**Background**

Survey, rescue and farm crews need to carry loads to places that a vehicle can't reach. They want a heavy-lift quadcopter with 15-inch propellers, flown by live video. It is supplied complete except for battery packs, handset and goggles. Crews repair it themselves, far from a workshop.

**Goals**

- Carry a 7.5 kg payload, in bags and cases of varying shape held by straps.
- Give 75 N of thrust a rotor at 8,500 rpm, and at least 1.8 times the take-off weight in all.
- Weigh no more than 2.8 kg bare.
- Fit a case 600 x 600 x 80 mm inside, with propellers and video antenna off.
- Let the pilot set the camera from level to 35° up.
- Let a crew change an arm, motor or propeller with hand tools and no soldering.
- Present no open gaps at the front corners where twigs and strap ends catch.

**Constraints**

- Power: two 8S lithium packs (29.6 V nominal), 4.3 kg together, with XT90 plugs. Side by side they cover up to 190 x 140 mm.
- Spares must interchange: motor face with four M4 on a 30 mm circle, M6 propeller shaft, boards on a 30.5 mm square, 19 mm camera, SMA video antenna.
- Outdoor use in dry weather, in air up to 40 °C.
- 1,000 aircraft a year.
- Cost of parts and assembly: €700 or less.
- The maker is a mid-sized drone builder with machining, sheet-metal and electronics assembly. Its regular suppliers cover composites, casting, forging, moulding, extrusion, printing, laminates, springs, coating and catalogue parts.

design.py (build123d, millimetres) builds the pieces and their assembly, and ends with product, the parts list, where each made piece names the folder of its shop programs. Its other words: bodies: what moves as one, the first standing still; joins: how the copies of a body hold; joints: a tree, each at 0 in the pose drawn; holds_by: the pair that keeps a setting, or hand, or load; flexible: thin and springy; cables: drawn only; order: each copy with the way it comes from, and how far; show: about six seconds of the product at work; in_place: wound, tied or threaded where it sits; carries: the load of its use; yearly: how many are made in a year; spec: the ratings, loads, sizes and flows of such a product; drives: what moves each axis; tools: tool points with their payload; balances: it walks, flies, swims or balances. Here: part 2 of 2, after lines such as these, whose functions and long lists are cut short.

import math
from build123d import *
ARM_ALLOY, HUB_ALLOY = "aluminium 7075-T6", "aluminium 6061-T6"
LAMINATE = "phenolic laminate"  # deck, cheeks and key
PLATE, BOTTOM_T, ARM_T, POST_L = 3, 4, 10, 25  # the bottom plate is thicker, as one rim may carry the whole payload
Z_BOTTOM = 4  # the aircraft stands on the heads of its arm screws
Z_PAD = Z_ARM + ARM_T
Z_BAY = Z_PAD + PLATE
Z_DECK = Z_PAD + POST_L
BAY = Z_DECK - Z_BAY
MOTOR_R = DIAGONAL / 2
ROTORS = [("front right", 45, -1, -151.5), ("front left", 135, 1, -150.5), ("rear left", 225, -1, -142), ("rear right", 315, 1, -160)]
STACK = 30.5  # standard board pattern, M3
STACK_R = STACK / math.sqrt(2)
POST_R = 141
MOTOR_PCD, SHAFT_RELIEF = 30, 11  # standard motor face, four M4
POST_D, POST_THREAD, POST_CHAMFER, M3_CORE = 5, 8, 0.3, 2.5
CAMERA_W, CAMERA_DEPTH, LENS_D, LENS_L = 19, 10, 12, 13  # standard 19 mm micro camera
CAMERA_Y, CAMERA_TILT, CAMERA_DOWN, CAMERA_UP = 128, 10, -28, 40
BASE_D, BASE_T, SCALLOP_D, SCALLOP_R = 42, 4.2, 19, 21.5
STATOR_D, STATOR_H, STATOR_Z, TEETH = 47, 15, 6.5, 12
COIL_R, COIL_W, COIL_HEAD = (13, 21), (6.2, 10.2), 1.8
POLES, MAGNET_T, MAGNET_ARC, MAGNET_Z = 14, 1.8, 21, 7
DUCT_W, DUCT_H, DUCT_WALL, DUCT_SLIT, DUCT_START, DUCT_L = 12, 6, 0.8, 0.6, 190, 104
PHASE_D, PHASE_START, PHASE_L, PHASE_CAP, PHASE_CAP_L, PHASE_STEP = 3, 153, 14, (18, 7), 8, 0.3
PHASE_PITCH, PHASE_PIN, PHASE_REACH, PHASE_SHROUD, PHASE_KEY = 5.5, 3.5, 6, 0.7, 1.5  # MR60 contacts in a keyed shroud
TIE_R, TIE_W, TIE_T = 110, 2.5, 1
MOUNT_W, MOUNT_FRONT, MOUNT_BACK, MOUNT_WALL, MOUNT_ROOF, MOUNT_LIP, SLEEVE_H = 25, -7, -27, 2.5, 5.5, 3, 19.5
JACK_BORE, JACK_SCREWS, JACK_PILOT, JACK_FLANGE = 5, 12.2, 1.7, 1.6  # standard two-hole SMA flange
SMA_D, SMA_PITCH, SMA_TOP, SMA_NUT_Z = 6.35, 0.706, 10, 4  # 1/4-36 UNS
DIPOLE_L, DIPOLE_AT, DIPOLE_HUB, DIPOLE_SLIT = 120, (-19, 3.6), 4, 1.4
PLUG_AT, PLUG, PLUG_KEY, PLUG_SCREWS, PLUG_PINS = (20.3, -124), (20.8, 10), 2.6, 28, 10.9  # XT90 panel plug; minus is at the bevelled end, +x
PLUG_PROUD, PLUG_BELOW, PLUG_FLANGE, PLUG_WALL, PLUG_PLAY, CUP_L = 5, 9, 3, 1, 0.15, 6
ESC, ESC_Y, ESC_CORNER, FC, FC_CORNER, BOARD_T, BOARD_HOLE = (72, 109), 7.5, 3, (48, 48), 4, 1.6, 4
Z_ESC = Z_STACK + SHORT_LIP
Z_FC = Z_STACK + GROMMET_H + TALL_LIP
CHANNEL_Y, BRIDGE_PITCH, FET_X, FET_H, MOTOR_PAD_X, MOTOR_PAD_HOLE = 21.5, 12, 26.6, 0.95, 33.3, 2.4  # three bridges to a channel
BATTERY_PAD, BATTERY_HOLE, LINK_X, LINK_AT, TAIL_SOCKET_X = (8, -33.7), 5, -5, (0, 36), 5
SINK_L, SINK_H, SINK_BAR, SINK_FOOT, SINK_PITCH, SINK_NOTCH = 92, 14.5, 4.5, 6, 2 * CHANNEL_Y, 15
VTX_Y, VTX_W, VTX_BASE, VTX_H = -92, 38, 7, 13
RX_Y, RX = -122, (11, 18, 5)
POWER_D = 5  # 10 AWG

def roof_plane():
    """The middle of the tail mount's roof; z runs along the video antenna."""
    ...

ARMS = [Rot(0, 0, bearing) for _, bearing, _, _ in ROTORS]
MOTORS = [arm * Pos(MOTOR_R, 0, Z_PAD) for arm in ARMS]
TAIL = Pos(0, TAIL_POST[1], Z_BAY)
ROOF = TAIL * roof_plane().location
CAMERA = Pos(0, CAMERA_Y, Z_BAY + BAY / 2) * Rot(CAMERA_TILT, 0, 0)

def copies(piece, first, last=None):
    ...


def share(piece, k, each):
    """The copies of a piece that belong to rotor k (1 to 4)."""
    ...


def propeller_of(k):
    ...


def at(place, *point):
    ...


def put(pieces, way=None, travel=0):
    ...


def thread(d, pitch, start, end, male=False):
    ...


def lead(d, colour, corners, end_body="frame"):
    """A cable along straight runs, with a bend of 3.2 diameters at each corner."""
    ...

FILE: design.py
def phase_leads(k):
    """Three leads from the speed controller to the plug pair on arm k, and three from there to the winding."""
    arm, (x, y) = ARMS[k - 1], (1 if v > 0 else -1 for v in at(ARMS[k - 1], 1, 0, 0)[:2])
    on_board, over_nuts, on_arm = Z_ESC + BOARD_T + PHASE_D / 2, Z_BAY + 7.2, Z_PAD + PHASE_D / 2 + 0.05
    in_plug, in_duct, mouth = Z_PAD + PHASE_CAP[1] / 2, on_arm + DUCT_WALL, PHASE_START + 2 * PHASE_L
    leads = []
    for lane, past_post in [(-1, -8.9), (0, -5.7), (1, 5.7)]:
        pad_y, side = CHANNEL_Y + lane * BRIDGE_PITCH, x * y
        run = lambda r, across, z: at(arm, r, side * across, z)
        leads.append(lead(PHASE_D, "black", [
            (x * MOTOR_PAD_X, y * pad_y, on_board), (x * (MOTOR_PAD_X + 7 - 4 * lane), y * (pad_y + 4), on_board + 0.5), run(68, 3.1 * lane, over_nuts), run(88, 3.1 * lane, over_nuts),
            run(102, 3.1 * lane, on_arm), run(TIE_R + 6, 3.1 * lane, on_arm), run(POST_R - 7, past_post, on_arm), run(POST_R + 3.5, past_post, on_arm), run(PHASE_START, PHASE_PITCH * lane, in_plug)]))
        leads.append(lead(PHASE_D, "black", [
            run(mouth, PHASE_PITCH * lane, in_plug), run(mouth + 2.4, PHASE_PITCH * lane, in_plug), run(DUCT_START - 2.3, 3.6 * lane, in_duct),
            run(MOTOR_R - 24, 3.1 * lane, in_duct), run(MOTOR_R - 17, 3.1 * lane, Z_PAD + STATOR_Z - COIL_HEAD - PHASE_D / 2)]))
    return leads


def battery_leads():
    """Each leaves its solder cup straight down, loops round the edge of the middle plate and ends on a pad of the speed controller."""
    cup, pad, y = Z_DECK - PLUG_BELOW - CUP_L, Z_ESC + BOARD_T + POWER_D / 2, PLUG_AT[1]

    def run(plug, pole, low, corners):
        """pole: -1 is plus and 1 is minus, along x on both plugs and on the board."""
        x = plug * PLUG_AT[0] + pole * PLUG_PINS / 2
        end = (pole * BATTERY_PAD[0] + plug * (POWER_D + 0.1) / 2, BATTERY_PAD[1], pad)
        return lead(POWER_D, "red" if pole < 0 else "black", [(x, y, cup), (x, y, low), *corners, end])

    return [run(1, -1, 9, [(41, -96, 15), (19, -69, 38), (2, -47, 36)]), run(1, 1, 5, [(67, -95, 23), (36, -82, 24), (22, -65, 32)]),
            run(-1, -1, 14, [(-56, -102, 8), (-36, -90, 35), (-25, -66, 32)]), run(-1, 1, 9, [(-45, -105, 10), (-37, -88, 24), (-2, -51, 29)])]


def signal_leads():
    """Each harness of several wires is one round cable."""
    fc, esc, edge = Z_FC + BOARD_T + 1.5, Z_ESC + BOARD_T + 4.3, FC[1] / 2
    return [
        lead(1, "grey", [(*LINK_AT, esc), (*LINK_AT, fc), (LINK_X, edge + 4, fc), (LINK_X, edge, fc)]),
        lead(1.6, "yellow", [(-edge, 0, fc), (-50, 0, fc), (-50, 49, fc), (0, 92, fc), (0, 112, 29), at(CAMERA, 0, -CAMERA_DEPTH / 2, 0)], "camera"),
        lead(2, "grey", [(-TAIL_SOCKET_X, -edge, fc), (-TAIL_SOCKET_X, -34, fc), (-14, -58, 40.5), (-12, -66, 34), (-12, VTX_Y + VTX_W / 2, Z_BAY + VTX_BASE - 1)]),
        lead(2, "grey", [(TAIL_SOCKET_X, -edge, fc), (TAIL_SOCKET_X, -34, fc), (4, -50, 40.8), (4, -100, 39), (3, -116, 34), (3, RX_Y, Z_BAY + RX[2])]),
        lead(1.8, "black", [(-3, VTX_Y - VTX_W / 2, Z_BAY + VTX_BASE - 0.5), (-3, -120, Z_BAY + VTX_BASE), (0, -138, 28), at(ROOF, 0, 0, -MOUNT_ROOF - 5), at(ROOF, 0, 0, -MOUNT_ROOF - 1)]),
        lead(1.1, "black", [(0, RX_Y - RX[1] / 2, Z_BAY + 2), (0, -140, Z_BAY + 2), at(TAIL, 0, DIPOLE_AT[0] + DIPOLE_HUB / 2, DIPOLE_AT[1])])]


ABOVE, BELOW, FOUR = (0, 0, 1), (0, 0, -1), range(1, 5)
ANTENNA_WAY = [round(v, 4) for v in roof_plane().z_dir]
CARBON, FRAME_BLACK, BLACK, ANODISED = "#38383c plastic", "#38383c anodised", "#252527 plastic", "#303033 anodised"
WOUND_STATOR = "wound stator 47 x 15, 12 slots, for a 380 KV 8S sensorless brushless outrunner motor, 80 A peak"
XT90, ANTENNA = "XT90 panel plug, 90 A", "5.8 GHz lollipop antenna 150 mm with SMA plug"
PLATE_SCREW, FLUSH_SCREW = "Plate screw with thread lock", "Countersunk deck screw with thread lock"


def motor_steps(k):
    low, high = 2 * k - 1, 2 * k
    return [
        {"group": f"motor {k}", "steps": [
            put(f"Motor base-{k}"),
            put([f"Bearing outer ring-{low}", f"Bearing inner ring-{low}"], BELOW, 12),
            put([f"Bearing outer ring-{high}", f"Bearing inner ring-{high}"], ABOVE, 12),
            put([f"Motor stator-{k}", f"Motor winding-{k}"], ABOVE, 25),
            {"group": f"bell {k}", "steps": [put(f"Bell cap-{k}"), put(f"Motor shaft-{k}", BELOW, 35), put(f"Rotor flux ring-{k}", BELOW, 10),
                                            put(share("Rotor magnet", k, POLES), BELOW, 25),  # then balanced to G6.3 with epoxy putty inside the spigot
                                            put(f"Preload O-ring-{k}", BELOW, 22)]},
            put(f"@bell {k}", ABOVE, 30),
            put(f"Retaining washer-{k}", BELOW, 6), put(f"Retaining screw with thread lock-{k}", BELOW, 12)]},
        put(f"@motor {k}", ABOVE, 15), put(share("Motor screw with thread lock", k, 4), BELOW, 20)]


def sink_steps(k):
    return [{"group": f"sink {k}", "steps": [put(f"Heat sink-{k}"), put(share("Thermal pad", k, 2), BELOW, 5)]},
            put(f"@sink {k}", ABOVE, 15), put(share("Sink screw with thread lock", k, 3), BELOW, 10)]


product = {
    "name": "15-inch heavy-lift FPV quadcopter drone",
    "yearly": 1000,
    "balances": True,
    "pieces": {
        "Bottom plate": {"folder": "bottom_plate", "material": HUB_ALLOY, "finish": FRAME_BLACK},
        "Root key": {"folder": "root_key", "material": LAMINATE, "finish": CARBON},
        "Arm": {"folder": "arm", "material": ARM_ALLOY, "finish": FRAME_BLACK},
        "Middle plate": {"folder": "middle_plate", "material": HUB_ALLOY, "finish": FRAME_BLACK},
        "Deck": {"folder": "deck", "material": LAMINATE, "finish": "#47474c plastic"},
        "Camera cheek": {"folder": "camera_cheek", "material": LAMINATE, "finish": CARBON},
        "Post": {"folder": "post", "material": "aluminium 6061-T6", "finish": ANODISED,
                 "threads": [thread(3, 0.5, (0, 0, 0), (0, 0, POST_THREAD)), thread(3, 0.5, (0, 0, POST_L), (0, 0, POST_L - POST_THREAD))]},
        "Standoff": {"folder": "standoff", "material": "aluminium 6061-T6", "finish": "aluminium",
                     "threads": [thread(3, 0.5, (0, 0, 0), (0, 0, POST_THREAD)), thread(3, 0.5, (0, 0, BAY), (0, 0, BAY - POST_THREAD))]},
        "Wing fairing": {"folder": "wing_fairing", "material": "TPU", "finish": "#333336 plastic"},
        "Nose guard": {"folder": "nose_guard", "material": "TPU", "finish": "#333336 plastic"},
        "Tail mount": {"folder": "tail_mount", "material": "PA12", "finish": "#333336 plastic"},
        "Wire duct": {"folder": "wire_duct", "material": "PC", "finish": BLACK},
        "Motor base": {"folder": "motor_base", "material": "aluminium 7075-T6", "finish": ANODISED},
        "Bell cap": {"folder": "bell_cap", "material": "aluminium 7075-T6", "finish": ANODISED},
        "Rotor flux ring": {"folder": "flux_ring", "material": "mild steel S235", "finish": "#303033 paint"},
        "Motor shaft": {"folder": "motor_shaft", "material": "stainless steel 420", "finish": "stainless steel"},
        "Propeller CW": {"folder": "propeller_cw", "material": "PA6-GF30", "finish": "#45454b plastic"},
        "Propeller CCW": {"folder": "propeller_ccw", "material": "PA6-GF30", "finish": "#45454b plastic"},
        "Speed controller board": {"folder": "speed_controller", "material": "FR4", "finish": "black plastic"},
        "Flight controller board": {"folder": "flight_controller", "material": "FR4", "finish": "black plastic"},
        "Heat sink": {"folder": "heat_sink", "material": "aluminium 6063-T6", "finish": ANODISED,
                      "threads": [thread(2.5, 0.45, (k * SINK_PITCH, 0, 0), (k * SINK_PITCH, 0, SINK_BAR)) for k in (-1, 0, 1)]},
        "Thermal pad": {"bought": "self-adhesive thermal gap pad 36 x 6 x 1, 6 W/mK", "material": "silicone", "finish": "dark grey rubber", "grams": 0.7},
        "Motor stator": {"bought": WOUND_STATOR, "material": "electrical steel M270-35A", "finish": "#39413a paint", "grams": 90},
        "Motor winding": {"bought": WOUND_STATOR, "material": "copper", "finish": "#7d3a1e paint", "grams": 50},
        "Rotor magnet": {"bought": "neodymium arc magnet N52SH 14 x 9 x 1.8", "finish": "nickel", "grams": 1.7},
        "Bearing outer ring": {"bought": "BEARING 696"},
        "Bearing inner ring": {"bought": "BEARING 696"},
        "Preload O-ring": {"bought": "ORING 6x1.5"},
        "Retaining washer": {"bought": "DIN 9021 washer M3, 9 x 0.8", "material": "brass C260", "finish": "brass", "grams": 0.4},
        "Retaining screw with thread lock": {"bought": "ISO7380 M3x6"},
        "Hub washer": {"bought": "ISO7089 M6", "finish": "blackened steel"},
        "Hub locknut": {"bought": "ISO7040 M6", "finish": "blackened steel"},
        "Motor screw with thread lock": {"bought": "ISO7380 M4x14", "finish": "blackened steel"},
        "Arm screw with thread lock": {"bought": "ISO4762 M4x20", "finish": "blackened steel"},
        "Post screw with thread lock": {"bought": "ISO7380 M3x16", "finish": "blackened steel"},
        PLATE_SCREW: {"bought": "ISO7380 M3x8", "finish": "blackened steel"},
        FLUSH_SCREW: {"bought": "ISO10642 M3x8", "finish": "blackened steel"},
        "Sink screw with thread lock": {"bought": "ISO7380 M2.5x6"},
        "Stack screw with thread lock": {"bought": "ISO7380 M3x35", "finish": "blackened steel"},
        "Stack locknut": {"bought": "ISO10511 M3"},
        "Stack press nut": {"bought": "CLINCH M3"},
        "Arm press nut": {"bought": "CLINCH M4"},
        "Camera wave washer": {"bought": "DIN137 M2"},
        "Camera screw": {"bought": "ISO4762 M2x6"},
        "Plug screw with thread lock": {"bought": "ISO7380 M2.5x6"},
        "Jack screw": {"bought": "TAPPING 2.2x6.5"},
        "Grommet": {"bought": "silicone damping grommet M3, 6 x 6.8 free", "material": "silicone", "finish": "light grey rubber", "grams": 0.15},
        "Cable tie": {"bought": "nylon cable tie 2.5 x 100", "material": "PA6", "finish": BLACK, "grams": 0.3, "flexible": True},
        "Phase plug": {"bought": "MR60 keyed three-pole plug, 3.5 mm contacts, male, 60 A", "material": "PA6", "finish": "#b9bac2 plastic", "grams": 3.5},
        "Phase socket": {"bought": "MR60 keyed three-pole socket, 3.5 mm contacts, female, 60 A", "material": "PA6", "finish": "#b9bac2 plastic", "grams": 3.5},
        "Battery plug": {"bought": XT90, "material": "PA6", "finish": "#f2cf5b plastic", "grams": 4,
                         "threads": [thread(2.5, 0.45, (x, 0, 0), (x, 0, -PLUG_FLANGE)) for x in (PLUG_SCREWS / 2, -PLUG_SCREWS / 2)]},
        "Battery plug contact": {"bought": XT90, "material": "brass C360", "finish": "brass", "grams": 2.5},
        "Video transmitter": {"bought": "5.8 GHz video transmitter, 3 W radio output, 12 V 0.9 A, with heat sink", "material": "aluminium 6061-T6", "finish": "#6c6c72 paint", "grams": 26,
                              "threads": [thread(3, 0.5, at(a, STACK_R, 0, 0), at(a, STACK_R, 0, VTX_BASE - 1)) for a in ARMS]},
        "Receiver": {"bought": "dual-band radio receiver 5 V 0.1 A, sleeved, on foam tape", "finish": BLACK, "grams": 2},
        "Camera": {"bought": "analogue FPV camera 19 mm, 2.1 mm lens, 5 V 0.2 A", "finish": BLACK, "grams": 7,
                   "threads": [thread(2, 0.4, (side * CAMERA_W / 2, 0, 0), (side * (CAMERA_W / 2 - 4), 0, 0)) for side in (1, -1)]},
        "Dipole antenna": {"bought": "dual-band T dipole antenna 120 mm", "finish": BLACK, "grams": 3},
        "Antenna jack": {"bought": "SMA flange jack with pigtail", "material": "brass C360", "finish": "brass", "grams": 4,
                         "threads": [thread(SMA_D, SMA_PITCH, (0, 0, SMA_TOP), (0, 0, JACK_FLANGE + 1), male=True)]},
        "Antenna plug": {"bought": ANTENNA, "material": "brass C360", "finish": "nickel", "grams": 3, "threads": [thread(SMA_D, SMA_PITCH, (0, 0, SMA_NUT_Z), (0, 0, SMA_TOP))]},
        "Antenna stem": {"bought": ANTENNA, "finish": "#3a3a3d plastic", "grams": 4},
        "Antenna cap": {"bought": ANTENNA, "finish": "#c9ccdc plastic", "grams": 2},
    },
    "bodies": {
        "frame": ["Bottom plate-1"],
        **{f"{ROTORS[k - 1][0]} rotor": [*[f"{piece}-{k}" for piece in ("Motor shaft", "Bell cap", "Rotor flux ring", "Preload O-ring", "Retaining washer",
                                                                      "Retaining screw with thread lock", "Hub washer", "Hub locknut")],
                                        propeller_of(k), *share("Rotor magnet", k, POLES), *share("Bearing inner ring", k, 2)] for k in FOUR},
        "camera": ["Camera-1", *copies("Camera screw", 1, 2), *copies("Camera wave washer", 1, 2)],
    },
    "joins": [
        *[[nut, "Middle plate-1", "press"] for nut in copies("Stack press nut", 1, 4) + copies("Arm press nut", 1, 8)],
        *[[bearing, f"Motor base-{k}", "press"] for k in FOUR for bearing in share("Bearing outer ring", k, 2)],  # with retaining compound
        *[[f"Motor stator-{k}", f"Motor base-{k}", "glue"] for k in FOUR],
        *[[f"{piece}-{k}", f"Bell cap-{k}", "press"] for k in FOUR for piece in ("Motor shaft", "Rotor flux ring")],  # the ring with retaining compound
        *[[magnet, f"Rotor flux ring-{k}", "glue"] for k in FOUR for magnet in share("Rotor magnet", k, POLES)],
        *[[f"{piece}-{k}", f"Arm-{k}", "glue"] for k in FOUR for piece in ("Wire duct", "Phase socket")],  # acrylic foam tape under the whole floor
        *[[f"Wing fairing-{k}", f"Post-{k}", "press"] for k in (1, 2)],
        *[[f"Nose guard-{k}", f"Standoff-{k}", "press"] for k in (1, 2)],
        *[[f"Phase plug-{k}", f"Phase socket-{k}", "press"] for k in FOUR],  # held by their spring contacts
        *[[f"Cable tie-{k}", f"Arm-{k}", "tie"] for k in FOUR],
        ["Dipole antenna-1", "Tail mount-1", "glue"],
        ["Receiver-1", "Middle plate-1", "glue"],  # foam tape
        *[[pad, f"Heat sink-{k}", "glue"] for k in (1, 2) for pad in share("Thermal pad", k, 2)],
    ],
    "joints": [
        *[{"name": f"{name} rotor", "type": "hinge", "on": "frame", "moves": f"{name} rotor", "at": at(motor, 0, 0, STATOR_Z + STATOR_H / 2), "axis": [0, 0, hand]}
          for (name, _, hand, _), motor in zip(ROTORS, MOTORS)],
        {"name": "camera tilt", "type": "hinge", "on": "frame", "moves": "camera", "at": at(CAMERA, 0, 0, 0), "axis": [1, 0, 0],
         "range": [CAMERA_DOWN - CAMERA_TILT, CAMERA_UP - CAMERA_TILT], "holds_by": ["Camera-1", "Camera cheek-1"]},  # slackened to set, then clamped
    ],
    "drives": [{"joint": f"{ROTORS[k - 1][0]} rotor", "by": [f"Motor stator-{k}", f"Rotor flux ring-{k}"], "rated": 1.0, "peak": 2.0, "speed": 51000, "brake": False} for k in FOUR],
    "tools": [{"on": "Bottom plate-1", "at": [0, 0, Z_BOTTOM], "payload_kg": 7.5}],  # slung on straps through the plate's windows
    # Rails
    #   battery 29.6 V (33.6 full): two 8S packs, two XT90 plugs keyed alike, four 10 AWG leads to the speed controller and its eight 120 uF capacitors
    #     the motors' phases sum to 160 A lasting and 320 A at peak; the bridges step that down by their duty,
    #     so the packs together give 70 A in a loaded hover, 110 A at the lasting torque and 230 A in the seconds of full thrust
    #     the packs are the pilot's; there is no fuse, and the flight controller warns of low voltage
    #   gate 10 V 0.3 A and logic 3.3 V 0.15 A: converters on the speed controller, for its twelve drivers and four processors
    #   12 V 1 A, 5 V 1 A and 3.3 V 0.3 A: two converters and a regulator on the flight controller, fed by the eight-wire harness
    # Loads
    #   each motor: three half bridges of the speed controller, 80 A, three 16 AWG leads through a plug pair; position from back-EMF, no brake
    #   camera: 5 V and video, three wires to the flight controller's left socket
    #   video transmitter: 12 V on two pairs, video and control, six wires to the rear left socket; pigtail to the SMA jack
    #   receiver: 5 V and serial link, four wires to the rear right socket; coax to the dipole
    #     the flight controller's sockets have 8, 3, 6 and 4 ways, so no lead fits another's
    #   stop: the handset's arming switch or a lost link cuts all four bridges; pulling the XT90 plugs isolates
    "cables": [*[cable for k in FOUR for cable in phase_leads(k)], *battery_leads(), *signal_leads()],
    "order": [
        put("Bottom plate-1"), put("Root key-1", ABOVE, 15), put(copies("Arm", 1, 4), ABOVE, 15),
        {"group": "middle", "steps": [
            put("Middle plate-1"), put(copies("Stack press nut", 1, 4) + copies("Arm press nut", 1, 8), ABOVE, 5),
            put(copies("Standoff", 1, 8), ABOVE, 5), put(copies(PLATE_SCREW, 1, 8), BELOW, 12),
            put("Video transmitter-1", ABOVE, 25), put(copies(PLATE_SCREW, 9, 12), BELOW, 12), put("Receiver-1", ABOVE, 25)]},
        put("@middle", ABOVE, 15), put(copies("Arm screw with thread lock", 1, 8), BELOW, 25), put(copies("Stack screw with thread lock", 1, 4), BELOW, 40),
        put(copies("Post", 1, 4), ABOVE, 5), put(copies("Post screw with thread lock", 1, 4), BELOW, 20),
        *[step for k in FOUR for step in motor_steps(k)],
        put(copies("Phase socket", 1, 4), ABOVE, 30),
        *[put(f"Phase plug-{k}", at(ARMS[k - 1], 1, 0, 0), 10) for k in FOUR],
        put(copies("Wire duct", 1, 4), ABOVE, 10),
        {"group": "speed controller", "steps": [put("Speed controller board-1"), put(copies("Grommet", 1, 4), ABOVE, 8),  # its leads are soldered on first
                                                *[step for k in (1, 2) for step in sink_steps(k)]]},
        put("@speed controller", ABOVE, 30),
        {"group": "flight controller", "steps": [put("Flight controller board-1"), put(copies("Grommet", 5, 8), ABOVE, 8)]},
        put("@flight controller", ABOVE, 20), put(copies("Stack locknut", 1, 4), ABOVE, 10),
        {"put": copies("Cable tie", 1, 4), "in_place": "tied"},
        {"group": "camera", "steps": [put("Camera-1"), *[put(f"Camera {piece}-{n}", (side, 0, 0), 10)
                                                         for n, side in ((1, 1), (2, -1)) for piece in ("cheek", "wave washer", "screw")]]},
        put("@camera", ABOVE, 30),
        {"group": "tail", "steps": [put("Tail mount-1"), put("Antenna jack-1", ANTENNA_WAY, 12), put(copies("Jack screw", 1, 2), ANTENNA_WAY, 12),
                                    put("Dipole antenna-1", (1, 0, 0), 80)]},
        put("@tail", ABOVE, 30), put(copies("Wing fairing", 1, 2) + copies("Nose guard", 1, 2), ABOVE, 30),
        {"group": "deck", "steps": [put("Deck-1"), *[put([f"Battery plug-{n}", *share("Battery plug contact", n, 2)], BELOW, 10) for n in (1, 2)],
                                    put(copies("Plug screw with thread lock", 1, 4), ABOVE, 10)]},
        put("@deck", ABOVE, 25), put(copies(PLATE_SCREW, 13, 20) + copies(FLUSH_SCREW, 1, 4), ABOVE, 12),
        put(["Antenna plug-1", "Antenna stem-1", "Antenna cap-1"], ANTENNA_WAY, 12),
        put([propeller_of(k) for k in FOUR], ABOVE, 25),  # each balanced on a mandrel, by sanding the back of its heavy blades
        put(copies("Hub washer", 1, 4), ABOVE, 12), put(copies("Hub locknut", 1, 4), ABOVE, 12),
    ],
    "show": [
        {"move": {"camera tilt": 25}, "seconds": 1},
        {"move": {f"{name} rotor": 360 for name, *_ in ROTORS}, "seconds": 1.5},
        {"move": {f"{name} rotor": 2520 for name, *_ in ROTORS}, "seconds": 3.5, "steady": True},
    ],
    "carries": [{"on": ["Bottom plate-1"], "newtons": 74}, {"on": ["Deck-1"], "newtons": 42}],  # payload; two 16 Ah packs
    "spec": {"grams": 2080,
             "volts": 29.6, "use": "outdoor", "rpm": 8500,
             "loads": [{"on": "Motor base-1", "newtons": 75, "way": ABOVE, "at": at(MOTORS[0], 0, 0, BASE_T)}],  # full thrust of a rotor
             "mates": [["Arm-1", f"PCD {MOTOR_PCD}"], ["Bottom plate-1", f"holes {STACK}"], ["Motor shaft-1", "M6"]]},
}
